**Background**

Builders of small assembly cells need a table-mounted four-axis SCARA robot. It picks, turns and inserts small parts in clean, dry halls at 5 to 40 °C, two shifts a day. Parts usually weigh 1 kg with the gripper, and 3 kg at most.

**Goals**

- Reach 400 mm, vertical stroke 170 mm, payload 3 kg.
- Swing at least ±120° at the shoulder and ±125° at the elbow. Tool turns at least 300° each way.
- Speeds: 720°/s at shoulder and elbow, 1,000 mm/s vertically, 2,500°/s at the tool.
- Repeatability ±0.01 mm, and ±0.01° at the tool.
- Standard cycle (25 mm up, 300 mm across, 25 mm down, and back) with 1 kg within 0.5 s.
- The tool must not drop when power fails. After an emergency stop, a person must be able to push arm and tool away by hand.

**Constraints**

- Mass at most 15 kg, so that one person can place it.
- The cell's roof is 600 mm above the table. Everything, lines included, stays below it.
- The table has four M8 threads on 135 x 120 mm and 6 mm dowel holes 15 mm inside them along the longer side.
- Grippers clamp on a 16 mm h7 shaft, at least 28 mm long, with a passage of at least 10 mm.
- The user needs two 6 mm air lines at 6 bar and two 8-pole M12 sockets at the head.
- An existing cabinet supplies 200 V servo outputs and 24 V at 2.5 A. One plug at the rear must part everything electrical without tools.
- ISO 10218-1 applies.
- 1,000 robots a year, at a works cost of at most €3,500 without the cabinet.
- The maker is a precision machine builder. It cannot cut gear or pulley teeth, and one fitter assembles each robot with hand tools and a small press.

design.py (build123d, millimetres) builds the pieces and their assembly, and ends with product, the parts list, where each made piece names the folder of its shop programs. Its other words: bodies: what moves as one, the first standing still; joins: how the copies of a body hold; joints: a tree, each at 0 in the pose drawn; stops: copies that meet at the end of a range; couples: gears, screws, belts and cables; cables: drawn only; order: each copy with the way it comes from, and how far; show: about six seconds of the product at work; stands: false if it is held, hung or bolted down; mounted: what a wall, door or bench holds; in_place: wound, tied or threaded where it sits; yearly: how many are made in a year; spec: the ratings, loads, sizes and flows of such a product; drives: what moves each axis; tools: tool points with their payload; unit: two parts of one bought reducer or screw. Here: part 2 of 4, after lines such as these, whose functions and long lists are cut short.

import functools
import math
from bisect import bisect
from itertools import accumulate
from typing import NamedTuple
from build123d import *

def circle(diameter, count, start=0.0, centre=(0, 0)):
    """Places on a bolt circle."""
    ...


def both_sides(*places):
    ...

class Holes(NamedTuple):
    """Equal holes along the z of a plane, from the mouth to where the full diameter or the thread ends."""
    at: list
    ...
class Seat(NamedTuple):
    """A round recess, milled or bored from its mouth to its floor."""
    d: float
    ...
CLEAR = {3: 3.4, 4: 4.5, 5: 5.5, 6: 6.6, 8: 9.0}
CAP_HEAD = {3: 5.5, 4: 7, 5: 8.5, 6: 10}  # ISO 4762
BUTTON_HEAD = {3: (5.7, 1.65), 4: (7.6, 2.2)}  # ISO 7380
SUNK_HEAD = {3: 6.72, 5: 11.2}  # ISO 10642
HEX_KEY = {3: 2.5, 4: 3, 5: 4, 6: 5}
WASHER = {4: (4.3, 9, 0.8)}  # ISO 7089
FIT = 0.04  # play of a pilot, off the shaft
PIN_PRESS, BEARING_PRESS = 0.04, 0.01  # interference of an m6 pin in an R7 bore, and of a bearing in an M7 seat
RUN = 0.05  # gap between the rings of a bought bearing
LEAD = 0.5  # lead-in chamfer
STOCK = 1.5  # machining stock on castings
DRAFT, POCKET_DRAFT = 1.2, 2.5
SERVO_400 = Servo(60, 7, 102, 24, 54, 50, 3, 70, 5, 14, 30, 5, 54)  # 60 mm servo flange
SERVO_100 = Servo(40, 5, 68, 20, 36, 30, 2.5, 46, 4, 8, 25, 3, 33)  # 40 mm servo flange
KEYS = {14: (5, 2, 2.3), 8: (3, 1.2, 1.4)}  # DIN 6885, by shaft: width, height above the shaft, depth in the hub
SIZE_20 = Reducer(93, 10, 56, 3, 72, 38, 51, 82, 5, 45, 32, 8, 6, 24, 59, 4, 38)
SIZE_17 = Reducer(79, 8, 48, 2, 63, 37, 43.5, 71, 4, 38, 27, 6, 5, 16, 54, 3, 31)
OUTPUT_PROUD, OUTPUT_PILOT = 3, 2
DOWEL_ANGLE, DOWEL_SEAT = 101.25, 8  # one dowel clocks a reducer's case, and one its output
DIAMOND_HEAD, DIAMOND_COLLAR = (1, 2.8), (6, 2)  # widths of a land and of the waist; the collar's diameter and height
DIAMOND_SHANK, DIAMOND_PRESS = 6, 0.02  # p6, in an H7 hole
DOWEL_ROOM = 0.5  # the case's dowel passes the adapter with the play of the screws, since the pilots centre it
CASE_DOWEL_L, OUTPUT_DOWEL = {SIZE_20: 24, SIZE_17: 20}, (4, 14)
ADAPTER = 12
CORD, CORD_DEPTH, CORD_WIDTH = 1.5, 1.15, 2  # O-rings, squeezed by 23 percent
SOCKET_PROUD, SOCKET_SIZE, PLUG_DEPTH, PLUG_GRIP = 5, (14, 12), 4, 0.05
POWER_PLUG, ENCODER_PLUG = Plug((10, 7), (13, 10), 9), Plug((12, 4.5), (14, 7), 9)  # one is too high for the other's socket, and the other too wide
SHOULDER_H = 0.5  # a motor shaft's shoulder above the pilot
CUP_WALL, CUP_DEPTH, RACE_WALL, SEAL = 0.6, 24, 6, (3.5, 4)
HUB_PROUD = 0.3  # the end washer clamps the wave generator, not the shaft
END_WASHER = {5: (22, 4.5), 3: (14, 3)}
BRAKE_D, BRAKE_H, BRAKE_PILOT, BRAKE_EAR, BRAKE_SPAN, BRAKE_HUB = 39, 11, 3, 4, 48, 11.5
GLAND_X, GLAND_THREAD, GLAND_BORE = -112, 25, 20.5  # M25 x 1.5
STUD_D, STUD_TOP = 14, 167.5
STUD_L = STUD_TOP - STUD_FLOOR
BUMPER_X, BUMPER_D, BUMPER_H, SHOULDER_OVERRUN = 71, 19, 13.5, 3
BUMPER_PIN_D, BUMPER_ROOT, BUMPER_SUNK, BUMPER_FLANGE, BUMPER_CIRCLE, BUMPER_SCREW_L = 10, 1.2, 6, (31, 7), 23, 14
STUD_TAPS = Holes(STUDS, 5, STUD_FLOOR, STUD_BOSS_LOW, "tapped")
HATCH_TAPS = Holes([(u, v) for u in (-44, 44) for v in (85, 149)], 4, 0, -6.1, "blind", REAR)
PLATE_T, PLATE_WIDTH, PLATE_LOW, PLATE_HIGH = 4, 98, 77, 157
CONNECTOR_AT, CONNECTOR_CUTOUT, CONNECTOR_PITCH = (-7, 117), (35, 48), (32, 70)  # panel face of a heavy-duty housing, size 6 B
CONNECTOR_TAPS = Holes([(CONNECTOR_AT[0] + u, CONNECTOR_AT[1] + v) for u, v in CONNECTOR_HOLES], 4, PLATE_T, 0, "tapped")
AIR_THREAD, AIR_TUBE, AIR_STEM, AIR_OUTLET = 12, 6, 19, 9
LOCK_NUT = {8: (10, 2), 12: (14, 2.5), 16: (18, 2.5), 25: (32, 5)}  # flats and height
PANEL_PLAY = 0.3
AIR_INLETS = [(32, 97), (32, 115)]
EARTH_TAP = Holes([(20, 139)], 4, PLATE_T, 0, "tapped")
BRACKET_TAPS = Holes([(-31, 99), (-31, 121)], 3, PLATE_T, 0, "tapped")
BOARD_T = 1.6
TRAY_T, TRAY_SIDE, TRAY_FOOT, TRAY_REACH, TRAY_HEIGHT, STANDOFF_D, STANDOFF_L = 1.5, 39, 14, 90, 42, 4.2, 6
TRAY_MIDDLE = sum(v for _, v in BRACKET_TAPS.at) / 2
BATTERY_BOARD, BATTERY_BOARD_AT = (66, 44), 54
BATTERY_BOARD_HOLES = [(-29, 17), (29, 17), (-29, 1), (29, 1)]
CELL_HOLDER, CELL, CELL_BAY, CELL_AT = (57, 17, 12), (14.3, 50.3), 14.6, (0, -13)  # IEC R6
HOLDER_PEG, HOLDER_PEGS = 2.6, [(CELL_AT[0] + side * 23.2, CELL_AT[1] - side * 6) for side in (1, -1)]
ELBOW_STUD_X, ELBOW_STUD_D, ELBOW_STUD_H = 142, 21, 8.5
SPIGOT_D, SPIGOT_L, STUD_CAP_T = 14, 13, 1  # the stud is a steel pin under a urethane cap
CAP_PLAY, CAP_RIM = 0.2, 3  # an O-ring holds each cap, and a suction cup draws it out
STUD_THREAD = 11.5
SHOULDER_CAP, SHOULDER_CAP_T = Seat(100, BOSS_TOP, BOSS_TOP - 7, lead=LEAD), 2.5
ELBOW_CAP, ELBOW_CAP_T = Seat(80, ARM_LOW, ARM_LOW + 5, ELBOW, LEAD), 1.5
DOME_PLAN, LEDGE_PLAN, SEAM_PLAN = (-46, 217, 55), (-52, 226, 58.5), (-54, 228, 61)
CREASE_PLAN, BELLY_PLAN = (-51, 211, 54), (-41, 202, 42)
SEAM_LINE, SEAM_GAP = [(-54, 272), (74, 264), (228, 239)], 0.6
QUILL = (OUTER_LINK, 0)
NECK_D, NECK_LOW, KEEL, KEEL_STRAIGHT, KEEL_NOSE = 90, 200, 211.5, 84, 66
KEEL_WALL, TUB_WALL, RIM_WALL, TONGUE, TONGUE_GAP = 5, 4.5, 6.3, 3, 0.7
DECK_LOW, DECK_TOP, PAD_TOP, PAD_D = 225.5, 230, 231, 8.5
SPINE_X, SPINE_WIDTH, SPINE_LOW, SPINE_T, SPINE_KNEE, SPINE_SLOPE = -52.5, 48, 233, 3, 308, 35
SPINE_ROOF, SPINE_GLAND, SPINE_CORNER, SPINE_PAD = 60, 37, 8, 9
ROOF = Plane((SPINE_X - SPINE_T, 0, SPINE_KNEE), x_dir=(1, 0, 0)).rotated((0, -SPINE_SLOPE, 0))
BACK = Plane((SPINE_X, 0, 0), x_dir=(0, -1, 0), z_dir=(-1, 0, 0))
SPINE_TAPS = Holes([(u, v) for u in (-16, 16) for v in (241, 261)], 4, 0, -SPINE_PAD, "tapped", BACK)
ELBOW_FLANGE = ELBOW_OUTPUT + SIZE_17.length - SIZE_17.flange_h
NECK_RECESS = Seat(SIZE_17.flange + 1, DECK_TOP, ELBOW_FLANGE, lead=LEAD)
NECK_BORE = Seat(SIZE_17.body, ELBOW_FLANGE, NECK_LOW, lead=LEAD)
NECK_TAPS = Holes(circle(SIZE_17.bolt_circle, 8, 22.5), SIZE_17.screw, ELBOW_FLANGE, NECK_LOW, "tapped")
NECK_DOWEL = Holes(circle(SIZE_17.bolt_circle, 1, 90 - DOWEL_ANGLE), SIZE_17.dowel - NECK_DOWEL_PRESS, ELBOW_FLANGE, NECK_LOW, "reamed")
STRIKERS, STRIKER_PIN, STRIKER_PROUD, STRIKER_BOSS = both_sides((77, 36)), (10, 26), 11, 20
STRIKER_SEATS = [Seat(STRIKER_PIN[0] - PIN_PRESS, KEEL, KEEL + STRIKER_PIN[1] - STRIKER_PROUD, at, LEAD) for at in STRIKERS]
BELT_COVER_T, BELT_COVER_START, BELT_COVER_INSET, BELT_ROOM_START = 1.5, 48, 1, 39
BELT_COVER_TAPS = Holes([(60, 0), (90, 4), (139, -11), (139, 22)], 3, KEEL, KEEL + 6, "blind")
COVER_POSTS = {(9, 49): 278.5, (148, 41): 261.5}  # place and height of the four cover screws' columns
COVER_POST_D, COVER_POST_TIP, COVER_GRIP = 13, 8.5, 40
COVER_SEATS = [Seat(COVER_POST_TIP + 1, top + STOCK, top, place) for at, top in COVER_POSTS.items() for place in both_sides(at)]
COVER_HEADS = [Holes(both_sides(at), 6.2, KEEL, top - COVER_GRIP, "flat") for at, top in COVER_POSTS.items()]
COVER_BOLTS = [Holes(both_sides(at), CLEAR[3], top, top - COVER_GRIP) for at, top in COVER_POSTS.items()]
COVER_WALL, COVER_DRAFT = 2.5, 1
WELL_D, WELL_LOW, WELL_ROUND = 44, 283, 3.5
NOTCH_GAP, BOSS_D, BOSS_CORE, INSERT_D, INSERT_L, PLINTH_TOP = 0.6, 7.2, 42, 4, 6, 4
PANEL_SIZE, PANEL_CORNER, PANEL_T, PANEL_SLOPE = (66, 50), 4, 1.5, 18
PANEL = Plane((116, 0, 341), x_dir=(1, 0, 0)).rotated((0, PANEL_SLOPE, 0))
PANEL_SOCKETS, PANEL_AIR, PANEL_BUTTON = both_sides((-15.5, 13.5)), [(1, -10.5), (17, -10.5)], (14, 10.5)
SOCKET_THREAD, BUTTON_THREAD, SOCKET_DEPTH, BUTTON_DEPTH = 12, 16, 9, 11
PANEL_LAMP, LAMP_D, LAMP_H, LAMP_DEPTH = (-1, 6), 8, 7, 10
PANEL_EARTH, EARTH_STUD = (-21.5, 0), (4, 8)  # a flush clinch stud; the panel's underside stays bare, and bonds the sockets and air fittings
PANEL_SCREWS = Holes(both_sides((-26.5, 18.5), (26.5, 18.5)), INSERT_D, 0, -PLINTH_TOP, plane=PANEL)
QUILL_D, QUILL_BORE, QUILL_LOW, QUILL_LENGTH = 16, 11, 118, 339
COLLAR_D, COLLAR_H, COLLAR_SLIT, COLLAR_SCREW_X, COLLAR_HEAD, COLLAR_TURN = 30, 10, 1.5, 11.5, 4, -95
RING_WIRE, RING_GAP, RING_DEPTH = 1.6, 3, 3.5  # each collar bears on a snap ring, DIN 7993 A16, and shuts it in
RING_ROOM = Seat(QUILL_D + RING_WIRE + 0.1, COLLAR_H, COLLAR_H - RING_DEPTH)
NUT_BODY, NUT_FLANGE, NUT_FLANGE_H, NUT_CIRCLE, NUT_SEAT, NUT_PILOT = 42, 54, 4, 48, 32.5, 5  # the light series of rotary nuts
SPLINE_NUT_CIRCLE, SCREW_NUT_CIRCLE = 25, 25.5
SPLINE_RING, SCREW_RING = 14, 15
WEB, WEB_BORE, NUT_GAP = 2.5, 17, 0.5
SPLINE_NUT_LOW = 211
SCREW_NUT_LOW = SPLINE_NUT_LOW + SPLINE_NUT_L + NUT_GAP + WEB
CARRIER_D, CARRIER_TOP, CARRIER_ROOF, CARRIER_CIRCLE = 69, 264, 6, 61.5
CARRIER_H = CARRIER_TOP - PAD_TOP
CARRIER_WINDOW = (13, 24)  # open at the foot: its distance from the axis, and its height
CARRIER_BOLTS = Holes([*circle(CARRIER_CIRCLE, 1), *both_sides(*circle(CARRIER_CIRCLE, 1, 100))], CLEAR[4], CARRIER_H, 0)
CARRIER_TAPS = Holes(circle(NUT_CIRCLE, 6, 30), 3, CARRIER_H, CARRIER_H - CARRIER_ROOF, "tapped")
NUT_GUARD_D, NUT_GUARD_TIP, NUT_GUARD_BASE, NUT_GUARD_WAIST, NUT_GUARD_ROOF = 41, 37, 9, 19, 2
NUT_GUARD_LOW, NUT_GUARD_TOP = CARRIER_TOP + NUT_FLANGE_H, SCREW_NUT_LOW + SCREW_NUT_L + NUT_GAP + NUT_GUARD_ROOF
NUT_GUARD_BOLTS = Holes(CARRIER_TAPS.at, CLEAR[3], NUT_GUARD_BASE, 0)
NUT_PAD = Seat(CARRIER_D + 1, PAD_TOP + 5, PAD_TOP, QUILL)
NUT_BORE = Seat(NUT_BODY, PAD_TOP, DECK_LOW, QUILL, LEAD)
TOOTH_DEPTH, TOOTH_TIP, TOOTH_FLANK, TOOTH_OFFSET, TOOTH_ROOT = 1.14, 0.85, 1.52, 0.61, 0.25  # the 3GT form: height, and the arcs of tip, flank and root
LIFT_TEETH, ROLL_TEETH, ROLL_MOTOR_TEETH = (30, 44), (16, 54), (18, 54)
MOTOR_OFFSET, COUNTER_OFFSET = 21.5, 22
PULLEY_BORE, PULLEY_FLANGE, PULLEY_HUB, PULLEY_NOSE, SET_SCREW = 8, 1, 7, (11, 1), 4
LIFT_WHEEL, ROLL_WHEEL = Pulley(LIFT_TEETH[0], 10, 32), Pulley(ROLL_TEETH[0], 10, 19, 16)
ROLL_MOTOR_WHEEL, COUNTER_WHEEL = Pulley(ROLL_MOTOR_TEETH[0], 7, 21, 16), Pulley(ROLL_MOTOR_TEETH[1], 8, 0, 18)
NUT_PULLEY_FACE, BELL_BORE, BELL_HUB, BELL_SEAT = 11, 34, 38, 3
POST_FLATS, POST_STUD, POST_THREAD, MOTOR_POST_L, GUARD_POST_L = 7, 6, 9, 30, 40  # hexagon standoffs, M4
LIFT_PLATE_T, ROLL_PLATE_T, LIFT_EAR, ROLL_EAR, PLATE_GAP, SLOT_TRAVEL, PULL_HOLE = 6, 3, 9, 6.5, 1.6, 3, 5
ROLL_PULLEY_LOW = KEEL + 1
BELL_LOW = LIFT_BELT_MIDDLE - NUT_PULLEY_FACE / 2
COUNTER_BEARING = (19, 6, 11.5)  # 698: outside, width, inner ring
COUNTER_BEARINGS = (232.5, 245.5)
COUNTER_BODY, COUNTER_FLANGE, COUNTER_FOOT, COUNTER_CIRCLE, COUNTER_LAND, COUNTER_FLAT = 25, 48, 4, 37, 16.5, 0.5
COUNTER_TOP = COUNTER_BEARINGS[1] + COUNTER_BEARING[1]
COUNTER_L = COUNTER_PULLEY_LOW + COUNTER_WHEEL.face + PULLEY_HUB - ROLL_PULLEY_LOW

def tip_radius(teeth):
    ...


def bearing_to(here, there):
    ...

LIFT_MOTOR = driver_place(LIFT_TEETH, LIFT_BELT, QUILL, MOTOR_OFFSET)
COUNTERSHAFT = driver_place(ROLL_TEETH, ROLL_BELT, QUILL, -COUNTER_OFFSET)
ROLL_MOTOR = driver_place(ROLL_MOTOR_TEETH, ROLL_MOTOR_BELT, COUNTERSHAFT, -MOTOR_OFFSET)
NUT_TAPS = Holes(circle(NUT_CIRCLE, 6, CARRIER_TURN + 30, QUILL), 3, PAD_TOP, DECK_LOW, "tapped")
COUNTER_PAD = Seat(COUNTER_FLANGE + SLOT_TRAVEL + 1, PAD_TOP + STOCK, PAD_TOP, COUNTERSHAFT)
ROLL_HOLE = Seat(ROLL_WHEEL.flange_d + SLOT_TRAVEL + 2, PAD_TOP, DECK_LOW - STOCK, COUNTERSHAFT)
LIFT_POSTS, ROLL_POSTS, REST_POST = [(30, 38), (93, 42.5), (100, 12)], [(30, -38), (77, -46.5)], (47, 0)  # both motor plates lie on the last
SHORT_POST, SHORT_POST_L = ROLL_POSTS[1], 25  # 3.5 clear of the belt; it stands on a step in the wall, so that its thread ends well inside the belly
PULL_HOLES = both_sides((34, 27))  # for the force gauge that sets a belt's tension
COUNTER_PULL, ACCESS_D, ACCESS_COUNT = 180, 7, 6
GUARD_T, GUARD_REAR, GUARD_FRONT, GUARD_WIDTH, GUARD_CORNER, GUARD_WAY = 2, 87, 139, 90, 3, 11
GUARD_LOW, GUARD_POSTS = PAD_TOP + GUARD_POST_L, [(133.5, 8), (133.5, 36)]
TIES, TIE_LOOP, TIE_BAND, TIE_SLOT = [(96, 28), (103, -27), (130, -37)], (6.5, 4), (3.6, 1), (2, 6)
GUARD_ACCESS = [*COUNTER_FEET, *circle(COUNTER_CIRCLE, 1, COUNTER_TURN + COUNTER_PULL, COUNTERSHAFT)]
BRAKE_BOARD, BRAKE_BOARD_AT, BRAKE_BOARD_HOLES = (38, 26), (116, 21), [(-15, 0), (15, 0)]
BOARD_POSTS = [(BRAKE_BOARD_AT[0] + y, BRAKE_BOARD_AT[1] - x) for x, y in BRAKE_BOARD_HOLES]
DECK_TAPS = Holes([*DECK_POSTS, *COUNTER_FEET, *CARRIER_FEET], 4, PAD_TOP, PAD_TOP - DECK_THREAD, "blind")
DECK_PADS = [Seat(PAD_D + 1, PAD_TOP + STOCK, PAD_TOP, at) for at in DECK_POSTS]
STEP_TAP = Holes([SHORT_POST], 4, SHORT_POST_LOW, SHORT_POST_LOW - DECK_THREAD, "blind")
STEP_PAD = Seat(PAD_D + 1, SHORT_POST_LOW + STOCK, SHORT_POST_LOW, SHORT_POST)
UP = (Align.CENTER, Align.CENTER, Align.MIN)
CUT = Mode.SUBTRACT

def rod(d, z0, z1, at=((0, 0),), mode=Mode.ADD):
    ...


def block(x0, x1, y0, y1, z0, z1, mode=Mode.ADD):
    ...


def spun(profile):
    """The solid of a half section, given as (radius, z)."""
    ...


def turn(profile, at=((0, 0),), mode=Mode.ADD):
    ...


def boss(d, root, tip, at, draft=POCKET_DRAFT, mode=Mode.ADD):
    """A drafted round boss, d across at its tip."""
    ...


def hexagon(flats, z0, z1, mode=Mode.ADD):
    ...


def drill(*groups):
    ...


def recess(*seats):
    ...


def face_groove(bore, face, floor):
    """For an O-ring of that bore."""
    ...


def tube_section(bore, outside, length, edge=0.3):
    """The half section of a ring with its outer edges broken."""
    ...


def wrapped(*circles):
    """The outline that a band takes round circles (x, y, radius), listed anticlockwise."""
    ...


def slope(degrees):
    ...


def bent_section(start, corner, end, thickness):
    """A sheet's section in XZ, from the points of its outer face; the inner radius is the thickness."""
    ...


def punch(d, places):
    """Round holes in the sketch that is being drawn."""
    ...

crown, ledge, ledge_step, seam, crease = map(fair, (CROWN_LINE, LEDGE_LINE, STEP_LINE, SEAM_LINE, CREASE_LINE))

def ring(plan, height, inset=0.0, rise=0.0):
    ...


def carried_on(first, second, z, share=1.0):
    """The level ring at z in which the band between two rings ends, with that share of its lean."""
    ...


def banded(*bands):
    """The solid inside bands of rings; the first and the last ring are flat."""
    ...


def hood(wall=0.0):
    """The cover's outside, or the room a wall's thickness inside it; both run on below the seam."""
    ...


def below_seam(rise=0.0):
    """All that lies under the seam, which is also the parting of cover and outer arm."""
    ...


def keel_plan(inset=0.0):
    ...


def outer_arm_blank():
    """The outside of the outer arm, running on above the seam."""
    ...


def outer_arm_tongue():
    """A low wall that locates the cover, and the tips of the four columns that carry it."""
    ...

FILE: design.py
@functools.cache
def outer_arm_tub():
    """The room above the deck, less the columns and pads that stand in it."""
    def wall_at(z, inset):
        return carried_on(ring(SEAM_PLAN, seam, inset), ring(CREASE_PLAN, crease, inset), z)

    cove, rim = wall_at(DECK_TOP + 2.5, TUB_WALL), ring(SEAM_PLAN, seam, RIM_WALL)
    with BuildPart() as tub:
        add(banded([wall_at(DECK_TOP, TUB_WALL + 2), cove], [cove, rim], [rim, ring(SEAM_PLAN, lambda x: 290, RIM_WALL - 1.5)]))
        with BuildSketch(Plane.XY.offset(DECK_TOP - 1)):
            with Locations(*both_sides(*[(x, y + 10) for x, y in COVER_POSTS])):
                SlotCenterToCenter(20, COVER_POST_D, rotation=90)
            with Locations((SPINE_X + SPINE_PAD - 10, 0)):
                RectangleRounded(20, SPINE_WIDTH, 4)
        extrude(amount=65, taper=DRAFT, mode=CUT)
        with BuildPart(mode=CUT):
            boss(PAD_D - 0.4, DECK_TOP - 1, PAD_TOP + STOCK, [pad.at for pad in DECK_PADS])
            for pad in (NUT_PAD, COUNTER_PAD):
                boss(pad.d - 1.4, DECK_TOP - 1, PAD_TOP + STOCK, [pad.at])
        with BuildSketch(Plane.XY.offset(STEP_PAD.mouth)) as step:
            with Locations((SHORT_POST[0], SHORT_POST[1] - 5)):
                SlotCenterToCenter(10, PAD_D - 0.4, rotation=90)
        extrude(step.sketch, DECK_TOP - 1 - STEP_PAD.mouth, taper=-POCKET_DRAFT, mode=CUT)
        wide, narrow = NECK_RECESS.d / 2 - STOCK, NECK_BORE.d / 2 - STOCK
        turn([(0, DECK_TOP + 1), (wide + 0.3, DECK_TOP + 1), (wide - 0.3, ELBOW_FLANGE + STOCK), (narrow + 0.3, ELBOW_FLANGE + STOCK), (narrow - 0.3, NECK_LOW - STOCK), (0, NECK_LOW - STOCK)])
    return tub.part


@functools.cache
def outer_arm_belt_room():
    with BuildSketch() as plan:
        add(keel_plan(KEEL_WALL))
        Circle(BELT_COVER_START + 2, mode=CUT)
        Rectangle(2 * BELT_ROOM_START, 2 * NECK_D, mode=CUT)
        punch(STRIKER_BOSS, STRIKERS)
        fillet([v for v in plan.vertices() if v.X < STRIKERS[0][0] + STRIKER_BOSS / 2], 2)
    with BuildPart() as room:
        extrude(Pos(0, 0, KEEL - 1) * plan.face(), DECK_LOW - KEEL + 1, taper=DRAFT)
        fillet(room.faces().sort_by(Axis.Z)[-1].edges(), 1.5)
        boss(8, DECK_LOW + 1, KEEL, BELT_COVER_TAPS.at, mode=CUT)
    return room.part


def make_outer_arm():
    with BuildPart() as arm:
        add(outer_arm_blank())
        add(below_seam(), mode=Mode.INTERSECT)
        add(outer_arm_tongue())
        add([outer_arm_tub(), outer_arm_belt_room()], mode=CUT)
        block(SPINE_X, SPINE_X - 10, -NECK_D / 2, NECK_D / 2, SPINE_LOW - 1, 290, CUT)
        rod(2 * NECK_D, NECK_LOW, NECK_LOW - 2 * STOCK, mode=CUT)
        recess(NECK_RECESS, NECK_BORE, NUT_PAD, NUT_BORE, COUNTER_PAD, ROLL_HOLE, *DECK_PADS, STEP_PAD, *COVER_SEATS, *STRIKER_SEATS)
        drill(NECK_TAPS, NECK_DOWEL, NUT_TAPS, DECK_TAPS, STEP_TAP, BELT_COVER_TAPS, *COVER_HEADS, *COVER_BOLTS, SPINE_TAPS)
    return arm.part


# Cover: moulded, the cavity half leaving upward


def upright_loft(outline, low, high, draft):
    """A flat outline in the panel's plane, drawn down and up along the pull; draft widens it upward."""
    ends = [Pos(0, 0, z) * PANEL.location * Face(outline.outer_wire().offset_2d(z * slope(draft)) if z else outline.outer_wire()) for z in (low, high)]
    return Solid.make_loft([face.outer_wire() for face in ends], ruled=True)


def plinth(wall=0.0, top=0.0):
    with BuildSketch() as outline:
        RectangleRounded(PANEL_SIZE[0] - 2 * wall, PANEL_SIZE[1] - 2 * wall, PANEL_CORNER - wall)
    return upright_loft(outline.face(), -16 - wall, -top / math.cos(math.radians(PANEL_SLOPE)), -2 * COVER_DRAFT)


def well(wall):
    """The opening round the quill, narrowing downward."""
    r, low = WELL_D / 2 + wall, WELL_LOW - (0 if wall else 8)
    return Pos(*QUILL) * spun([(0, low), (r + (low - WELL_LOW) * slope(COVER_DRAFT), low), (r + 60 * slope(COVER_DRAFT), WELL_LOW + 60), (0, WELL_LOW + 60)])


@functools.cache
def cover_openings():
    """The notch for the conduit bracket and the window under the panel."""
    with BuildSketch() as window:
        rim = Rectangle(PANEL_SIZE[0] - 10, PANEL_SIZE[1] - 7).bounding_box().max
        with Locations(*[(x + math.copysign(5, x), y + math.copysign(5, y)) for x, y in PANEL_SCREWS.at]):
            RectangleRounded(18, 18, 4, mode=CUT)
        fillet([v for v in window.vertices() if math.isclose(abs(v.X), rim.X, abs_tol=0.01) or math.isclose(abs(v.Y), rim.Y, abs_tol=0.01)], 1)
    front = SPINE_X - SPINE_T + SPINE_ROOF * math.cos(math.radians(SPINE_SLOPE)) + 1.5
    with BuildPart() as openings:
        with BuildSketch(Plane.XY.offset(250)):
            with Locations((front - 40, 0)):
                RectangleRounded(80, SPINE_WIDTH + 2 * NOTCH_GAP - 0.4, SPINE_CORNER - 1)
        extrude(amount=110, taper=-0.6)
        add(upright_loft(window.face(), -PLINTH_TOP - 1.5, 2, 2 * COVER_DRAFT))
    return openings.part


def well_lip(edges, wall):
    reach = WELL_D / 2 + wall + 2
    return [e for e in edges.filter_by(GeomType.BSPLINE) if e.bounding_box().max.Z > WELL_LOW + 2 and all(math.dist(tuple(e @ t)[:2], QUILL) < reach for t in (0, 0.5, 1))]


@functools.cache
def cover_outside():
    with BuildPart() as outside:
        add(hood())
        add(well(0), mode=CUT)
        fillet(well_lip(outside.edges(), 0), WELL_ROUND)
        add(plinth())
        add(cover_openings(), mode=CUT)
    return outside.part


@functools.cache
def cover_room():
    """The room inside, less the well and the four screw bosses with their ribs."""
    with BuildPart() as bosses:
        for (x, y), low in COVER_POSTS.items():
            boss(BOSS_D, 330, low, both_sides((x, y)), 0.55)
            with BuildSketch(Plane.XY.offset(low + 0.5)):
                with Locations(*both_sides((x, y + 10))):
                    Rectangle(1.2, 15)
            extrude(amount=50, taper=-0.55)
            turn([(0, low), (INSERT_D / 2, low), (INSERT_D / 2, low + INSERT_L), (INSERT_D / 2 - 0.35, low + BOSS_CORE), (0, low + BOSS_CORE)], both_sides((x, y)), CUT)
    with BuildPart() as room:
        add(hood(COVER_WALL))
        add(well(COVER_WALL), mode=CUT)
        fillet(well_lip(room.edges(), COVER_WALL), WELL_ROUND - COVER_WALL)
        add(plinth(COVER_WALL, PLINTH_TOP))
        add(bosses.part, mode=CUT)
    return room.part


def make_cover():
    with BuildPart() as cover:
        add(cover_outside())
        add(cover_room(), mode=CUT)
        add(below_seam(SEAM_GAP), mode=CUT)
        drill(PANEL_SCREWS)
    return cover.part


# Turned pieces of shoulder and elbow


def cap_groove(seat):
    """The diameter of its root, and the heights of its two sides."""
    middle = abs(seat.floor - seat.mouth) / 2
    return seat.d - 2 * CORD_DEPTH, middle - CORD_WIDTH / 2, middle + CORD_WIDTH / 2


def cap_section(seat, thickness):
    r, rim, (root, low, high) = (seat.d - CAP_PLAY) / 2, abs(seat.floor - seat.mouth), cap_groove(seat)
    return [(0, 0), (r - 0.3, 0), (r, 0.3), (r, low), (root / 2, low), (root / 2, high), (r, high), (r, rim - LEAD), (r - LEAD, rim),
            (r - CAP_RIM, rim), (r - CAP_RIM, thickness), (0, thickness)]


def cap(seat, thickness):
    with BuildPart() as part:
        turn(cap_section(seat, thickness))
    return part.part


def make_shoulder_cap():
    return cap(SHOULDER_CAP, SHOULDER_CAP_T)


def make_elbow_cap():
    return cap(ELBOW_CAP, ELBOW_CAP_T)


def adapter_section(servo, reducer):
    """From the motor's pilot to the reducer's."""
    bore, pilot, rim, floor = servo.pilot / 2, reducer.pilot / 2, (reducer.flange - FIT) / 2, ADAPTER - reducer.pilot_h - 0.3
    return [(bore + LEAD, 0), (rim - LEAD, 0), (rim, LEAD), (rim, ADAPTER - LEAD), (rim - LEAD, ADAPTER), (pilot + 0.3, ADAPTER),
            (pilot, ADAPTER - 0.3), (pilot, floor), (bore, floor), (bore, LEAD)]


def motor_bolts(servo, at=(0, 0)):
    return circle(servo.bolt_circle, 4, 45, at)


def mounting_bolts(reducer):
    return circle(reducer.bolt_circle, 8, 22.5)


def joining_bolts(reducer):
    return circle(reducer.bolt_circle, 4)


def case_dowel(reducer, length):
    return Holes(circle(reducer.bolt_circle, 1, DOWEL_ANGLE), reducer.dowel, 0, length, "reamed")


def dowel_way(reducer):
    return case_dowel(reducer, ADAPTER)._replace(d=reducer.dowel + DOWEL_ROOM, kind="through")


SHOULDER_ADAPTER_HOLES = [Holes(mounting_bolts(SIZE_20), CLEAR[5], 0, ADAPTER), Holes(motor_bolts(SERVO_400) + joining_bolts(SIZE_20), 5, 0, ADAPTER, "tapped")]
ELBOW_ADAPTER_HOLES = [Holes(mounting_bolts(SIZE_17) + joining_bolts(SIZE_17), CLEAR[4], 0, ADAPTER), Holes(motor_bolts(SERVO_100), 4, 0, 6.1, "blind")]


def adapter(servo, reducer, holes):
    """An O-ring on each face keeps the reducer's grease in."""
    with BuildPart() as part:
        turn(adapter_section(servo, reducer))
        face_groove(servo.seal, 0, CORD_DEPTH)
        face_groove(reducer.seal, ADAPTER, ADAPTER - CORD_DEPTH)
        drill(*holes, dowel_way(reducer))
    return part.part


def make_shoulder_adapter():
    return adapter(SERVO_400, SIZE_20, SHOULDER_ADAPTER_HOLES)


def make_elbow_adapter():
    return adapter(SERVO_100, SIZE_17, ELBOW_ADAPTER_HOLES)


def countersunk_ring(screw, outside, length, edge=0.3):
    with BuildPart() as ring_part:
        turn(tube_section(CLEAR[screw], outside, length, edge))
        drill(Holes([(0, 0)], CLEAR[screw], length, 0, "sunk"))
    return ring_part.part


def make_shoulder_end_washer():
    return countersunk_ring(SERVO_400.end_screw, *END_WASHER[SERVO_400.end_screw])


def make_elbow_end_washer():
    return countersunk_ring(SERVO_100.end_screw, *END_WASHER[SERVO_100.end_screw])


def make_shoulder_stop():
    return countersunk_ring(STUD_TAPS.d, STUD_D - FIT, STUD_L, LEAD)


BUMPER_BOLTS = Holes(circle(BUMPER_CIRCLE, 2), CLEAR[4], 0, BUMPER_FLANGE[1])


def bumper_pin_section():
    """From the face that lies in the arm; the flange's rim takes the shear."""
    rim, thick, r = (BUMPER_FLANGE[0] - FIT) / 2, BUMPER_FLANGE[1], BUMPER_PIN_D / 2
    tip = thick + BUMPER_SUNK + BUMPER_H
    return [(0, 0), (rim - LEAD, 0), (rim, LEAD), (rim, thick - LEAD), (rim - LEAD, thick), (r, thick), (r, tip - LEAD), (r - LEAD, tip), (0, tip)]


def make_bumper_pin():
    with BuildPart() as pin:
        turn(bumper_pin_section())
        fillet(pin.edges().filter_by(GeomType.CIRCLE).sort_by_distance((0, 0, BUMPER_FLANGE[1]))[0], BUMPER_ROOT)
        drill(BUMPER_BOLTS)
    return pin.part


SPIGOT_TAP = Holes([(0, 0)], 5, -SPIGOT_L, STUD_THREAD - SPIGOT_L, "blind")


def elbow_stop_section():
    return [(r, z - SPIGOT_L) for r, z in tube_section(0, SPIGOT_D - FIT, SPIGOT_L + ELBOW_STUD_H - STUD_CAP_T, LEAD)]


def make_elbow_stop():
    with BuildPart() as stud:
        turn(elbow_stop_section())
        drill(SPIGOT_TAP)
    return stud.part




def pulley_outline(teeth):
    """The section of 3GT pulley stock, with a groove on +x. Its points are given across the groove and by their depth under the rim."""
    tip, flank_centre, tip_centre = tip_radius(teeth), Vector(-TOOTH_OFFSET, 0), Vector(0, TOOTH_DEPTH - TOOTH_TIP)
    root_centre = flank_centre + Vector(math.sqrt((TOOTH_FLANK + TOOTH_ROOT) ** 2 - TOOTH_ROOT ** 2), TOOTH_ROOT)
    low, high = (tip_centre - flank_centre).normalized(), (root_centre - flank_centre).normalized()
    side = [tip_centre + low * TOOTH_TIP, flank_centre + (low + high).normalized() * TOOTH_FLANK, flank_centre + high * TOOTH_FLANK,
            root_centre - (high + Vector(0, 1)).normalized() * TOOTH_ROOT, Vector(root_centre.X, 0)]
    pitch = [*[Vector(-p.X, p.Y) for p in side[::-1]], Vector(0, TOOTH_DEPTH), *side, Vector(math.pi * tip / teeth, 0)]
    points = [Vector(r := tip - p.Y, 0).rotate(Axis.Z, math.degrees(p.X / r) + 360 * k / teeth) for k in range(teeth) for p in pitch]
    return Face(Wire([Edge.make_three_point_arc(*(points + points[:1])[k:k + 3]) for k in range(0, len(points), 2)]))


def plain_ring(bore, outside, length, edge=0.3):
    with BuildPart() as ring_part:
        turn(tube_section(bore, outside, length, edge))
    return ring_part.part


SPLINE_HUB, BELL_WEB = ROLL_PULLEY_LOW - SPLINE_NUT_LOW + WEB, SCREW_NUT_LOW - BELL_LOW
SPLINE_PULLEY_BOLTS = Holes(circle(SPLINE_NUT_CIRCLE, 4, 45), CLEAR[3], 0, WEB, "sunk")
SCREW_PULLEY_BOLTS = Holes(circle(SCREW_NUT_CIRCLE, 4, 45), CLEAR[3], BELL_WEB - WEB, BELL_WEB, "sunk")


def toothed_rim(teeth, low, face=NUT_PULLEY_FACE):
    """The part of a pulley's half section that clears the stock's teeth and chamfers their ends."""
    tip, high = tip_radius(teeth), low + face
    return [(tip - LEAD, low), (tip + LEAD, low + 2 * LEAD), (tip + LEAD, high - 2 * LEAD), (tip - LEAD, high)]


def spline_pulley_section():
    """Its hub reaches through the belt cover, and backs the damper with the nut's end."""
    bore, seat, hub, top = WEB_BORE / 2, NUT_SEAT / 2, BELL_HUB / 2, SPLINE_HUB + NUT_PULLEY_FACE
    return [(bore, 0), (hub - LEAD, 0), (hub, LEAD), (hub, SPLINE_HUB), *toothed_rim(ROLL_TEETH[1], SPLINE_HUB), (seat + LEAD, top), (seat, top - LEAD), (seat, WEB), (bore, WEB)]


def screw_pulley_section():
    """A bell, which reaches down round the top of the spline nut."""
    bore, seat, hub, bell, top = WEB_BORE / 2, NUT_SEAT / 2, BELL_HUB / 2, BELL_BORE / 2, BELL_WEB + BELL_SEAT
    return [(bell, 0), *toothed_rim(LIFT_TEETH[1], 0), (hub, NUT_PULLEY_FACE), (hub, top), (seat + LEAD, top), (seat, top - LEAD),
            (seat, BELL_WEB), (bore, BELL_WEB), (bore, BELL_WEB - WEB), (bell, BELL_WEB - WEB)]


def stock_pulley(teeth, section, *holes):
    low, high = min(z for _, z in section), max(z for _, z in section)
    with BuildPart() as pulley:
        extrude(Pos(0, 0, low) * pulley_outline(teeth), high - low, dir=(0, 0, 1))
        turn(section, mode=Mode.INTERSECT)
        drill(*holes)
    return pulley.part


def make_spline_pulley():
    return stock_pulley(ROLL_TEETH[1], spline_pulley_section(), SPLINE_PULLEY_BOLTS)


def make_screw_pulley():
    return stock_pulley(LIFT_TEETH[1], screw_pulley_section(), SCREW_PULLEY_BOLTS)


def carrier_section():
    """It centres on the spline nut's flange, and centres the screw nut."""
    bore, skirt, rim, under = NUT_BODY / 2, NUT_FLANGE / 2, CARRIER_D / 2, CARRIER_H - CARRIER_ROOF
    return [(skirt + LEAD, 0), (rim - LEAD, 0), (rim, LEAD), (rim, CARRIER_H - LEAD), (rim - LEAD, CARRIER_H), (bore + LEAD, CARRIER_H),
            (bore, CARRIER_H - LEAD), (bore, under), (skirt, under), (skirt, LEAD)]


def make_nut_carrier():
    distance, height = CARRIER_WINDOW
    with BuildPart() as carrier:
        turn(carrier_section())
        block(-CARRIER_D, -distance, -CARRIER_D, CARRIER_D, 0, height, CUT)
        drill(CARRIER_BOLTS, CARRIER_TAPS)
    return carrier.part


def nut_guard_section():
    seat, rim, room, bore = NUT_BODY / 2, NUT_FLANGE / 2, NUT_SEAT / 2 + NUT_GAP, WEB_BORE / 2
    top, step = NUT_GUARD_TOP - NUT_GUARD_LOW, SCREW_RING - NUT_PILOT - NUT_FLANGE_H + NUT_GAP
    return [(seat + 0.3, 0), (rim, 0), (rim, NUT_GUARD_BASE), (NUT_GUARD_D / 2, NUT_GUARD_BASE), (NUT_GUARD_D / 2, NUT_GUARD_WAIST), (NUT_GUARD_TIP / 2, top),
            (bore, top), (bore, top - NUT_GUARD_ROOF), (room, top - NUT_GUARD_ROOF), (room, step), (seat, step), (seat, 0.3)]


def make_nut_guard():
    with BuildPart() as guard:
        turn(nut_guard_section())
        drill(NUT_GUARD_BOLTS)
    return guard.part


COUNTER_SLOTS = circle(COUNTER_CIRCLE, 3)
COUNTER_PULL_HOLE = Holes(circle(COUNTER_CIRCLE, 1, COUNTER_PULL), PULL_HOLE, 0, COUNTER_FOOT)
COUNTER_FLATS = [ROLL_WHEEL.face + 2 * PULLEY_FLANGE + PULLEY_HUB / 2, COUNTER_L - PULLEY_HUB / 2]  # under the set screws
FLAT_WIDTH = 6


def counter_housing_section():
    seat, land, body, rim, top = (COUNTER_BEARING[0] - BEARING_PRESS) / 2, COUNTER_LAND / 2, COUNTER_BODY / 2, COUNTER_FLANGE / 2, COUNTER_TOP - PAD_TOP
    low, high = COUNTER_BEARINGS[0] + COUNTER_BEARING[1] - PAD_TOP, COUNTER_BEARINGS[1] - PAD_TOP
    return [(seat + LEAD, 0), (rim - LEAD, 0), (rim, LEAD), (rim, COUNTER_FOOT - LEAD), (rim - LEAD, COUNTER_FOOT), (body, COUNTER_FOOT), (body, top - LEAD), (body - LEAD, top),
            (seat + LEAD, top), (seat, top - LEAD), (seat, high), (land, high), (land, low), (seat, low), (seat, LEAD)]


def make_countershaft_housing():
    with BuildPart() as housing:
        turn(counter_housing_section())
        with BuildSketch():
            with Locations(*COUNTER_SLOTS):
                SlotCenterToCenter(SLOT_TRAVEL, CLEAR[4])
        extrude(amount=COUNTER_FOOT, mode=CUT)
        drill(COUNTER_PULL_HOLE)
    return housing.part


SET_SCREW_TURNS = (0, 90)


def toothed_length(pulley):
    return pulley.face + 2 * PULLEY_FLANGE * bool(pulley.flange_d)


def set_screw_place(pulley, angle):
    """On the pulley's axis, with z toward the screw."""
    return Pos(0, 0, toothed_length(pulley) + PULLEY_HUB / 2) * Rot(0, 0, angle) * Rot(0, 90, 0)


ACCESS_HOLES = Holes(circle(COUNTER_CIRCLE, ACCESS_COUNT), ACCESS_D, 0, COUNTER_WHEEL.face)
COUNTER_HUB_TAPS = [Holes([(0, 0)], SET_SCREW, COUNTER_WHEEL.hub_d / 2, PULLEY_BORE / 2 - COUNTER_FLAT - 0.1, "tapped", Plane(set_screw_place(COUNTER_WHEEL, angle)))
                    for angle in SET_SCREW_TURNS]


def counter_pulley_section():
    """Its nose meets the upper bearing's inner ring, and its hub carries the set screws."""
    bore, nose, hub, low = PULLEY_BORE / 2, PULLEY_NOSE[0] / 2, COUNTER_WHEEL.hub_d / 2, -PULLEY_NOSE[1]
    face, top = COUNTER_WHEEL.face, COUNTER_WHEEL.face + PULLEY_HUB
    return [(bore + 0.3, low), (nose, low), (nose, 0), *toothed_rim(COUNTER_WHEEL.teeth, 0, face), (hub, face), (hub, top - LEAD), (hub - LEAD, top), (bore, top), (bore, low + 0.3)]


def make_countershaft_pulley():
    return stock_pulley(COUNTER_WHEEL.teeth, counter_pulley_section(), ACCESS_HOLES, *COUNTER_HUB_TAPS)


def countershaft_section():
    return tube_section(0, PULLEY_BORE, COUNTER_L, LEAD)

def make_countershaft():
    with BuildPart() as shaft:
        turn(countershaft_section())
        for z in COUNTER_FLATS:
            block(PULLEY_BORE / 2 - COUNTER_FLAT, PULLEY_BORE, -PULLEY_BORE, PULLEY_BORE, z - FLAT_WIDTH / 2, z + FLAT_WIDTH / 2, CUT)
    return shaft.part


ACROSS = Plane((COLLAR_SCREW_X, 0, COLLAR_H / 2), x_dir=(1, 0, 0), z_dir=(0, -1, 0))  # along the collar's screw
COLLAR_HOLES = [Holes([(0, 0)], 6, COLLAR_D / 2, COLLAR_HEAD, "flat", ACROSS), Holes([(0, 0)], CLEAR[3], COLLAR_HEAD, 0, plane=ACROSS),
                Holes([(0, 0)], 3, 0, -COLLAR_D / 2 + 3, "tapped", ACROSS)]


def collar_section():
    *outside, _ = tube_section(QUILL_D, COLLAR_D, COLLAR_H, LEAD)
    return [*outside, (RING_ROOM.d / 2, RING_ROOM.mouth), (RING_ROOM.d / 2, RING_ROOM.floor), (QUILL_D / 2, RING_ROOM.floor)]


def make_stop_collar():
    with BuildPart() as collar:
        turn(collar_section())
        block(0, COLLAR_D, -COLLAR_SLIT / 2, COLLAR_SLIT / 2, 0, COLLAR_H, CUT)
        drill(*COLLAR_HOLES)
    return collar.part


# Plates and brackets


def motor_plate(motor, driven, posts, ear, hole, thickness):
    """Round the motor's inner screws and the posts; it slides on them along its belt."""
    corners = [(x, y, abs(y) - PLATE_GAP / 2) for x, y in motor_bolts(SERVO_100, motor) if abs(y) < MOTOR_OFFSET]
    circles = [*corners, *[(x, y, ear) for x, y in posts]]
    with BuildPart() as plate:
        with BuildSketch():
            add(wrapped(*sorted(circles, key=lambda c: bearing_to(motor, c))))
            with Locations(*posts):
                SlotCenterToCenter(SLOT_TRAVEL, CLEAR[4], rotation=bearing_to(motor, driven), mode=CUT)
            punch(hole, [motor])
        extrude(amount=thickness)
    return plate.part


BRAKE_BOLTS = circle(BRAKE_SPAN, 2, 0, LIFT_MOTOR)
LIFT_PLATE_HOLES = [Holes(motor_bolts(SERVO_100, LIFT_MOTOR), 4, LIFT_PLATE_T, 0, "tapped"), Holes(BRAKE_BOLTS, 3, LIFT_PLATE_T, 0, "tapped"),
                    Holes(PULL_HOLES[:1], PULL_HOLE, LIFT_PLATE_T, 0)]
ROLL_PLATE_HOLES = [Holes(motor_bolts(SERVO_100, ROLL_MOTOR), 4, ROLL_PLATE_T, 0, "tapped"), Holes(PULL_HOLES[1:], PULL_HOLE, ROLL_PLATE_T, 0)]
BRAKE_SEAT = Seat(BRAKE_D, 0, BRAKE_PILOT, LIFT_MOTOR, 0.3)  # bored in line with the motor's
LIFT_MOTOR_SEAT = Seat(SERVO_100.pilot, BRAKE_PILOT, LIFT_PLATE_T, LIFT_MOTOR)


def lift_plate_blank():
    return motor_plate(LIFT_MOTOR, QUILL, LIFT_POSTS, LIFT_EAR, LIFT_MOTOR_SEAT.d - 2, LIFT_PLATE_T)


def make_lift_plate():
    with BuildPart() as plate:
        add(lift_plate_blank())
        recess(BRAKE_SEAT, LIFT_MOTOR_SEAT)
        drill(*LIFT_PLATE_HOLES)
    return plate.part


def roll_plate_blank():
    return motor_plate(ROLL_MOTOR, COUNTERSHAFT, ROLL_POSTS, ROLL_EAR, SERVO_100.pilot + PANEL_PLAY, ROLL_PLATE_T)


def make_roll_plate():
    with BuildPart() as plate:
        add(roll_plate_blank())
        drill(*ROLL_PLATE_HOLES)
    return plate.part


def make_belt_guard():
    """A hole and a cut corner leave the lift plate's screws free, and four holes the countershaft housing."""
    corner, inner = LIFT_POSTS[1:]
    with BuildPart() as guard:
        with BuildSketch() as outline:
            with Locations(((GUARD_REAR + GUARD_FRONT) / 2, 0)):
                Rectangle(GUARD_FRONT - GUARD_REAR, GUARD_WIDTH)
            with Locations((corner[0] - GUARD_WAY / 2, corner[1] + GUARD_WAY / 2)):
                Rectangle(2 * GUARD_WAY, 2 * GUARD_WAY, mode=CUT)
            fillet(outline.vertices(), GUARD_CORNER)
            punch(GUARD_WAY, [inner])
            punch(PULL_HOLE, GUARD_ACCESS)
            punch(CLEAR[4], GUARD_POSTS)
            punch(STANDOFF_D, BOARD_POSTS)
            with Locations(*[(x + side * (TIE_LOOP[0] + TIE_SLOT[0]) / 2, y) for x, y in TIES for side in (1, -1)]):
                SlotOverall(*TIE_SLOT[::-1], rotation=90, mode=CUT)
        extrude(amount=GUARD_T)
    return guard.part


def make_belt_cover():
    with BuildPart() as cover:
        with BuildSketch() as outline:
            add(keel_plan(BELT_COVER_INSET))
            Circle(BELT_COVER_START, mode=CUT)
            fillet(outline.vertices().sort_by(Axis.X)[:2], 2)
            with Locations(*[(x, y + math.copysign(5, y)) for x, y in STRIKERS]):
                SlotCenterToCenter(10, STRIKER_PIN[0] + 2, rotation=90, mode=CUT)
            punch(BELL_HUB + 2, [QUILL])
            punch(CLEAR[3], BELT_COVER_TAPS.at)
        extrude(amount=BELT_COVER_T)
    return cover.part


REAR_PLATE_TAPS = [CONNECTOR_TAPS, EARTH_TAP, BRACKET_TAPS]


def rear_plate_blank():
    with BuildPart() as plate:
        with BuildSketch():
            with Locations((0, (PLATE_LOW + PLATE_HIGH) / 2)):
                RectangleRounded(PLATE_WIDTH, PLATE_HIGH - PLATE_LOW, 5)
            with Locations(CONNECTOR_AT):
                RectangleRounded(*CONNECTOR_CUTOUT, 3, mode=CUT)
            punch(CLEAR[4], HATCH_TAPS.at)
            punch(AIR_THREAD + PANEL_PLAY, AIR_INLETS)
        extrude(amount=PLATE_T)
    return plate.part


def make_rear_plate():
    with BuildPart() as plate:
        add(rear_plate_blank())
        drill(*REAR_PLATE_TAPS)
    return plate.part


TRAY_FACE = Plane((-TRAY_SIDE, TRAY_MIDDLE, -BATTERY_BOARD_AT), x_dir=(0, 0, -1), z_dir=(1, 0, 0))  # outside the long leg


def make_board_bracket():
    with BuildPart() as bracket:
        section = bent_section((TRAY_FOOT - TRAY_SIDE, 0), (-TRAY_SIDE, 0), (-TRAY_SIDE, -TRAY_REACH), TRAY_T)
        extrude(Pos(0, TRAY_MIDDLE) * section, TRAY_HEIGHT / 2, both=True)
        drill(Holes(BRACKET_TAPS.at, CLEAR[3], 0, -TRAY_T), Holes(BATTERY_BOARD_HOLES, STANDOFF_D, 0, TRAY_T, plane=TRAY_FACE))
    return bracket.part


def make_conduit_bracket():
    knee, tip = ROOF.origin, ROOF.from_local_coords((SPINE_ROOF, 0))
    with BuildPart() as bracket:
        extrude(bent_section((knee.X, SPINE_LOW), (knee.X, knee.Z), (tip.X, tip.Z), SPINE_T), SPINE_WIDTH / 2, both=True)
        fillet(bracket.edges().filter_by(Axis(tip, ROOF.z_dir)).group_by(Axis.Z)[-1], SPINE_CORNER)
        drill(Holes(SPINE_TAPS.at, CLEAR[4], SPINE_T, 0, plane=BACK), Holes([(SPINE_GLAND, 0)], GLAND_THREAD + PANEL_PLAY, 0, -SPINE_T, plane=ROOF))
    return bracket.part


def make_user_panel():
    with BuildPart() as panel:
        with BuildSketch():
            RectangleRounded(*PANEL_SIZE, PANEL_CORNER)
            punch(SOCKET_THREAD + PANEL_PLAY, PANEL_SOCKETS)
            punch(AIR_THREAD + PANEL_PLAY, PANEL_AIR)
            punch(BUTTON_THREAD + PANEL_PLAY, [PANEL_BUTTON])
            punch(LAMP_D + PANEL_PLAY, [PANEL_LAMP])
            punch(CLEAR[3], PANEL_SCREWS.at)
            punch(EARTH_STUD[0], [PANEL_EARTH])
        extrude(amount=PANEL_T)
    return panel.part


# Circuit boards

BOARD_HOLE, BOARD_CORNER = 3.2, 2


def bare_board(size, holes, pegs=()):
    with BuildPart() as board:
        with BuildSketch():
            RectangleRounded(*size, BOARD_CORNER)
            punch(BOARD_HOLE, holes)
            if pegs:
                punch(HOLDER_PEG, pegs)
        extrude(amount=BOARD_T)
    return board.part


def make_battery_board():
    return bare_board(BATTERY_BOARD, BATTERY_BOARD_HOLES, HOLDER_PEGS)


def make_brake_board():
    return bare_board(BRAKE_BOARD, BRAKE_BOARD_HOLES)


# Bought: screws and small parts


@functools.cache
def cap_screw(d, length):
    r, head = d / 2, CAP_HEAD[d] / 2
    with BuildPart() as screw:
        turn([(0, -length), (r * 0.8, -length), (r, 0.1 * d - length), (r, 0), (head, 0), (head, 0.9 * d), (head - 0.1 * d, d), (0, d)])
        hexagon(HEX_KEY[d], 0.45 * d, d, CUT)
    return screw.part


@functools.cache
def button_screw(d, length):
    (head, high), r = BUTTON_HEAD[d], d / 2
    with BuildPart() as screw:
        with BuildSketch(Plane.XZ):
            with BuildLine():
                Polyline((0.4 * d, high), (0, high), (0, -length), (r * 0.8, -length), (r, 0.1 * d - length), (r, 0), (head / 2, 0), (head / 2, 0.15 * high))
                RadiusArc((0.4 * d, high), (head / 2, 0.15 * high), 0.6 * head)
            make_face()
        revolve()
        hexagon(HEX_KEY[d] - 0.5, 0.4 * high, high, CUT)
    return screw.part


@functools.cache
def sunk_screw(d, length):
    r, head = d / 2, SUNK_HEAD[d] / 2
    with BuildPart() as screw:
        turn([(0, -length), (r * 0.8, -length), (r, 0.1 * d - length), (r, r - head), (head, 0), (0, 0)])
        hexagon(0.6 * d + 0.1, -0.4 * d, 0, CUT)
    return screw.part


def make_set_screw():
    with BuildPart() as screw:
        turn([(0, -SET_SCREW), (1.55, -SET_SCREW), (SET_SCREW / 2, 0.5 - SET_SCREW), (SET_SCREW / 2, 0), (0, 0)])
        hexagon(2, -1.5, 0, CUT)
    return screw.part


@functools.cache
def dowel(d, length):
    return plain_ring(0, d, length, min(d / 10, LEAD))


def make_diamond_pin():
    """From the collar's underside: a round shank below, and above a head with a land toward +y and one toward -y."""
    r, (collar, thick), (land, waist) = SIZE_20.dowel / 2, DIAMOND_COLLAR, DIAMOND_HEAD
    shank, head, edge, top = r + DIAMOND_PRESS / 2, r - FIT / 4, r / 5, CASE_DOWEL_L[SIZE_20] - DIAMOND_SHANK
    with BuildPart() as pin:
        turn([(0, -DIAMOND_SHANK), (shank - edge, -DIAMOND_SHANK), (shank, edge - DIAMOND_SHANK), (shank, 0), (collar / 2, 0), (collar / 2, thick),
              (head, thick), (head, top - edge), (head - edge, top), (0, top)])
        with BuildSketch(Plane.XY.offset(thick)):
            Circle(collar / 2)
            Polygon((waist / 2, 0), (land / 2, r), (-land / 2, r), (-waist / 2, 0), (-land / 2, -r), (land / 2, -r), align=None, mode=CUT)
        extrude(amount=top, mode=CUT)
    return pin.part


@functools.cache
def hexagon_post(length):
    with BuildPart() as post:
        hexagon(POST_FLATS, 0, length)
        rod(4, -POST_STUD, 0)
        rod(4, length - POST_THREAD, length, mode=CUT)
    return post.part


def make_snap_ring():
    with BuildPart() as snap_ring:
        Torus(QUILL_D / 2, RING_WIRE / 2)
        block(-QUILL_D, 0, -RING_GAP / 2, RING_GAP / 2, -RING_WIRE, RING_WIRE, CUT)
    return snap_ring.part


def make_cable_tie():
    """Drawn shut round the guard's web, whose underside is at z = 0; the leads run along y."""
    (width, height), (band, thick) = TIE_LOOP, TIE_BAND
    with BuildPart() as tie:
        with BuildSketch(Plane.XZ):
            with Locations((0, (GUARD_T + height) / 2)):
                RectangleRounded(width + 2 * thick, GUARD_T + height + 2 * thick, thick)
                Rectangle(width, GUARD_T + height, mode=CUT)
        extrude(amount=band / 2, both=True)
        block(-2, 2, -2.5, 2.5, GUARD_T + height + thick / 2, GUARD_T + height + 4)
    return tie.part


@functools.cache
def nut(d, flats, height):
    corner = flats / math.sqrt(3)
    with BuildPart() as part:
        hexagon(flats, 0, height)
        drop = (corner - flats / 2 + 0.2) * slope(30)
        turn([(d / 2, 0), (flats / 2 - 0.1, 0), (corner + 0.1, drop), (corner + 0.1, height - drop), (flats / 2 - 0.1, height), (d / 2, height)], mode=Mode.INTERSECT)
    return part.part


def lock_nut(d):
    return nut(d, *LOCK_NUT[d])


@functools.cache
def bush(bore, outside, z0, z1):
    with BuildPart() as part:
        rod(outside, z0, z1)
        rod(bore, z0, z1, mode=CUT)
    return part.part


def washer(d):
    bore, outside, thickness = WASHER[d]
    return bush(bore, outside, 0, thickness)


def o_ring(bore):
    with BuildPart() as part:
        Torus((bore + CORD) / 2, CORD / 2)
    return part.part


def make_shoulder_bumper():
    return plain_ring(BUMPER_PIN_D, BUMPER_D, BUMPER_H, LEAD)


def make_elbow_bumper():
    with BuildPart() as bumper:
        rod(ELBOW_STUD_D, 0, ELBOW_STUD_H)
        fillet(bumper.edges().sort_by(Axis.Z)[-1], 1)
        rod(SPIGOT_D - FIT, 0, ELBOW_STUD_H - STUD_CAP_T, mode=CUT)
    return bumper.part


LUG_T, LUG_REACH = 1, 14


def make_earth_lug():
    with BuildPart() as lug:
        rod(8, 0, LUG_T)
        block(0, LUG_REACH, -2, 2, 0, LUG_T)
        block(LUG_REACH - 7, LUG_REACH, -2, 2, 0, 4)
        rod(WASHER[4][0], 0, LUG_T, mode=CUT)
    return lug.part


def make_earth_stud():
    d, length = EARTH_STUD
    with BuildPart() as stud:
        turn([(0, 0), (d / 2, 0), (d / 2, length - LEAD), (d / 2 - LEAD, length), (0, length)])
    return stud.part


def make_cell_holder():
    length, width, height = CELL_HOLDER
    with BuildPart() as holder:
        Box(length, width, height, align=UP)
        with Locations((0, 0, 1.2 + CELL_BAY / 2)):
            Cylinder(CELL_BAY / 2, CELL[1], rotation=(0, 90, 0), mode=CUT)
    return holder.part


def make_cell():
    r, length = CELL[0] / 2, CELL[1]
    with BuildPart() as cell:
        turn([(0, 0), (r - 0.4, 0), (r, 0.5), (r, length - 1.7), (r - 0.4, length - 1.2), (2.55, length - 1.2), (2.55, length), (0, length)])
    return cell.part


# Bought: servo motors, shaft along +z from the flange's face, sockets toward +x


def socket_heights(servo):
    """Of the power socket and of the encoder's."""
    back = servo.encoder - servo.length
    return back + 8, back - servo.encoder / 2


def socket_plane(servo, z):
    return Plane((servo.square / 2 + SOCKET_PROUD, 0, z), x_dir=(0, 1, 0), z_dir=(1, 0, 0))


def plug_key(plug, grip=0.0):
    """The section of a plug's nose, with one corner off."""
    w, h = (plug.nose[0] + grip) / 2, (plug.nose[1] + grip) / 2
    return Face(Wire.make_polygon([(-w, -h), (w, -h), (w, h - 1.5), (w - 1.5, h), (-w, h)]))


def plug_pocket(plug, mouth):
    extrude(mouth * plug_key(plug), PLUG_DEPTH, dir=-mouth.z_dir, mode=CUT)


def plug_socket(plug, servo, z, root):
    (width, height), mouth = SOCKET_SIZE, socket_plane(servo, z)
    block(root, mouth.origin.X, -width / 2, width / 2, z - height / 2, z + height / 2)
    plug_pocket(plug, mouth)


@functools.cache
def keyed_plug(plug):
    with BuildPart() as part:
        with BuildSketch():
            RectangleRounded(*plug.body, 1.5)
        extrude(amount=plug.length)
        extrude(plug_key(plug, PLUG_GRIP), PLUG_DEPTH, dir=(0, 0, -1))
    return part.part


def motor_square(servo, z0, z1):
    block(-servo.square / 2, servo.square / 2, -servo.square / 2, servo.square / 2, z0, z1)
    rod(servo.square * 4 / 3, z0, z1, mode=Mode.INTERSECT)


def rotor_section(servo, play):
    """Magnets between two journals, and the shaft's shoulder."""
    back, journal, magnet, top = servo.encoder - servo.length, servo.shaft / 2 + 1.5 + play, servo.square / 4 + 8 * play, servo.pilot_h + SHOULDER_H
    return [(0, back + RUN - play), (journal, back + RUN - play), (journal, back + 8 - play), (magnet, back + 8 - play),
            (magnet, play - 10), (journal, play - 10), (journal, top), (0, top)]


@functools.cache
def motor_stator(servo):
    back = servo.encoder - servo.length
    with BuildPart() as stator:
        motor_square(servo, back, 0)
        with Locations(Pos(0, 0, back) * Rot(0, 0, 45)):
            with PolarLocations(servo.bolt_circle / 2 + 5, 4):
                with Locations((0, 0, (-servo.flange - back) / 2)):
                    Box(CAP_HEAD[servo.screw] + 11, 30, -servo.flange - back, mode=CUT)
        rod(servo.pilot - FIT, 0, servo.pilot_h)
        rod(CLEAR[servo.screw], -servo.flange, 0, motor_bolts(servo), CUT)
        plug_socket(POWER_PLUG, servo, socket_heights(servo)[0], servo.square / 2 - 1)
        turn(rotor_section(servo, RUN), mode=CUT)
    return stator.part


@functools.cache
def motor_encoder(servo):
    back, r = servo.encoder - servo.length, servo.encoder_d / 2
    with BuildPart() as encoder:
        turn([(0, -servo.length), (r - 2, -servo.length), (r, 2 - servo.length), (r, back), (0, back)])
        plug_socket(ENCODER_PLUG, servo, socket_heights(servo)[1], r - 3)
    return encoder.part


def keyed_shaft(d, z0, z1):
    width, proud, _ = KEYS[d]
    rod(d - FIT / 2, z0, z1)
    block(0, d / 2 + proud, (FIT / 2 - width) / 2, (width - FIT / 2) / 2, z0 + 2, z1 - 1)


def keyed_bore(d, z0, z1):
    width, _, depth = KEYS[d]
    rod(d, z0, z1, mode=CUT)
    block(0, d / 2 + depth, -width / 2, width / 2, z0, z1, CUT)


def shaft_tap(servo):
    return Holes([(0, 0)], servo.end_screw, servo.shaft_l, servo.shaft_l - 2.5 * servo.end_screw, "blind")


@functools.cache
def motor_rotor(servo):
    with BuildPart() as rotor:
        turn(rotor_section(servo, 0))
        keyed_shaft(servo.shaft, servo.pilot_h + SHOULDER_H, servo.shaft_l)
        drill(shaft_tap(servo))
    return rotor.part


# Bought: strain wave reducers, output toward +z from the face that meets the adapter


def race_section(reducer, play):
    """From the bottom up, the face between the crossed roller bearing's rings."""
    r, top = reducer.body / 2 - RACE_WALL + play, reducer.length - OUTPUT_PROUD
    middle = (CUP_DEPTH + top - SEAL[1]) / 2
    return [(r, middle - 2.5), (r + 2.5, middle), (r, middle + 2.5)]


def joining_taps(reducer):
    return Holes(joining_bolts(reducer), reducer.screw, 0, reducer.flange_h, "tapped")


def circular_spline(reducer, tapped):
    bore, pilot, rim = reducer.cup / 2 + RUN, (reducer.pilot - FIT) / 2, (reducer.flange - FIT) / 2
    with BuildPart() as spline:
        turn([(bore, -reducer.pilot_h), (pilot - 0.3, -reducer.pilot_h), (pilot, 0.3 - reducer.pilot_h), (pilot, 0), (rim - LEAD, 0), (rim, LEAD), (rim, reducer.flange_h), (bore, reducer.flange_h)])
        drill(Holes(mounting_bolts(reducer) + ([] if tapped else joining_bolts(reducer)), CLEAR[reducer.screw], 0, reducer.flange_h), *[joining_taps(reducer)] * tapped)
        drill(case_dowel(reducer, reducer.flange_h))
    return spline.part


def output_bearing(reducer):
    race, rim, top = race_section(reducer, RUN), (reducer.body - FIT) / 2, reducer.length - OUTPUT_PROUD
    r = race[0][0]
    with BuildPart() as bearing:
        turn([(r, reducer.flange_h), *race, (r, top - SEAL[1]), (r + SEAL[0], top - SEAL[1]), (r + SEAL[0], top), (rim - LEAD, top), (rim, top - LEAD), (rim, reducer.flange_h)])
    return bearing.part


def lip_seal(reducer):
    r, top = race_section(reducer, RUN)[0][0], reducer.length - OUTPUT_PROUD
    low = top - SEAL[1]
    with BuildPart() as seal:
        turn([(r + SEAL[0], low), (r + SEAL[0], top), (r + 0.6, top), (r, low + 1), (r + 1.2, low + 1), (r + 1.6, top - 1), (r + 2.5, top - 1), (r + 2.5, low)])
    return seal.part


def output_taps(reducer):
    return Holes(circle(reducer.output_circle, reducer.output_count), reducer.output_screw, reducer.length, CUP_DEPTH + 2, "flat")


def flexspline(reducer):
    """The thin cup, with the bearing's inner ring and the output flange."""
    race, cup, out, top = race_section(reducer, 0), reducer.cup / 2, (reducer.output - FIT) / 2, reducer.length - OUTPUT_PROUD
    r = race[0][0]
    with BuildPart() as flex:
        turn([(cup - CUP_WALL, -1), (cup, -1), (cup, CUP_DEPTH), (r, CUP_DEPTH), *race, (r, top), (out, top), (out, reducer.length - 0.3),
              (out - 0.3, reducer.length), (0, reducer.length), (0, CUP_DEPTH), (cup - CUP_WALL, CUP_DEPTH)])
        drill(output_taps(reducer))
        rod(OUTPUT_DOWEL[0], reducer.length - DOWEL_SEAT, reducer.length, circle(reducer.output_dowel_circle, 1, 180 / reducer.output_count), CUT)
    return flex.part


def hub_end(servo):
    return servo.shaft_l + HUB_PROUD - ADAPTER


def wave_generator(reducer, servo):
    low, high, hub, rim = servo.pilot_h + SHOULDER_H - ADAPTER, hub_end(servo), reducer.hub / 2, reducer.cup / 2 - CUP_WALL - RUN
    with BuildPart() as generator:
        turn([(0, low), (hub, low), (hub, -0.5), (rim, -0.5), (rim, reducer.flange_h - 2.5), (rim - LEAD, reducer.flange_h - 2),
              (hub, reducer.flange_h - 2), (hub, high), (0, high)])
        keyed_bore(servo.shaft, low, high)
    return generator.part


# Bought: the brake, from the end that enters its seat; its hub is clamped between the shaft's shoulder and the pulley


def brake_disc(play):
    return [(0, 0), (6 + play, 0), (6 + play, 3 - play), (16 + play, 3 - play), (16 + play, 5 + play), (6 + play, 5 + play), (6 + play, BRAKE_HUB), (0, BRAKE_HUB)]


def make_brake():
    with BuildPart() as brake:
        with BuildSketch(Plane.XY.offset(BRAKE_PILOT)):
            SlotCenterToCenter(BRAKE_SPAN, 7)
        extrude(amount=BRAKE_EAR)
        turn(tube_section(0, BRAKE_D - FIT, BRAKE_H))
        rod(CLEAR[3], 0, BRAKE_H, circle(BRAKE_SPAN, 2), CUT)
        turn(brake_disc(RUN), mode=CUT)
    return brake.part


def make_brake_disc():
    with BuildPart() as disc:
        turn(brake_disc(0))
        keyed_bore(SERVO_100.shaft, 0, BRAKE_HUB)
    return disc.part
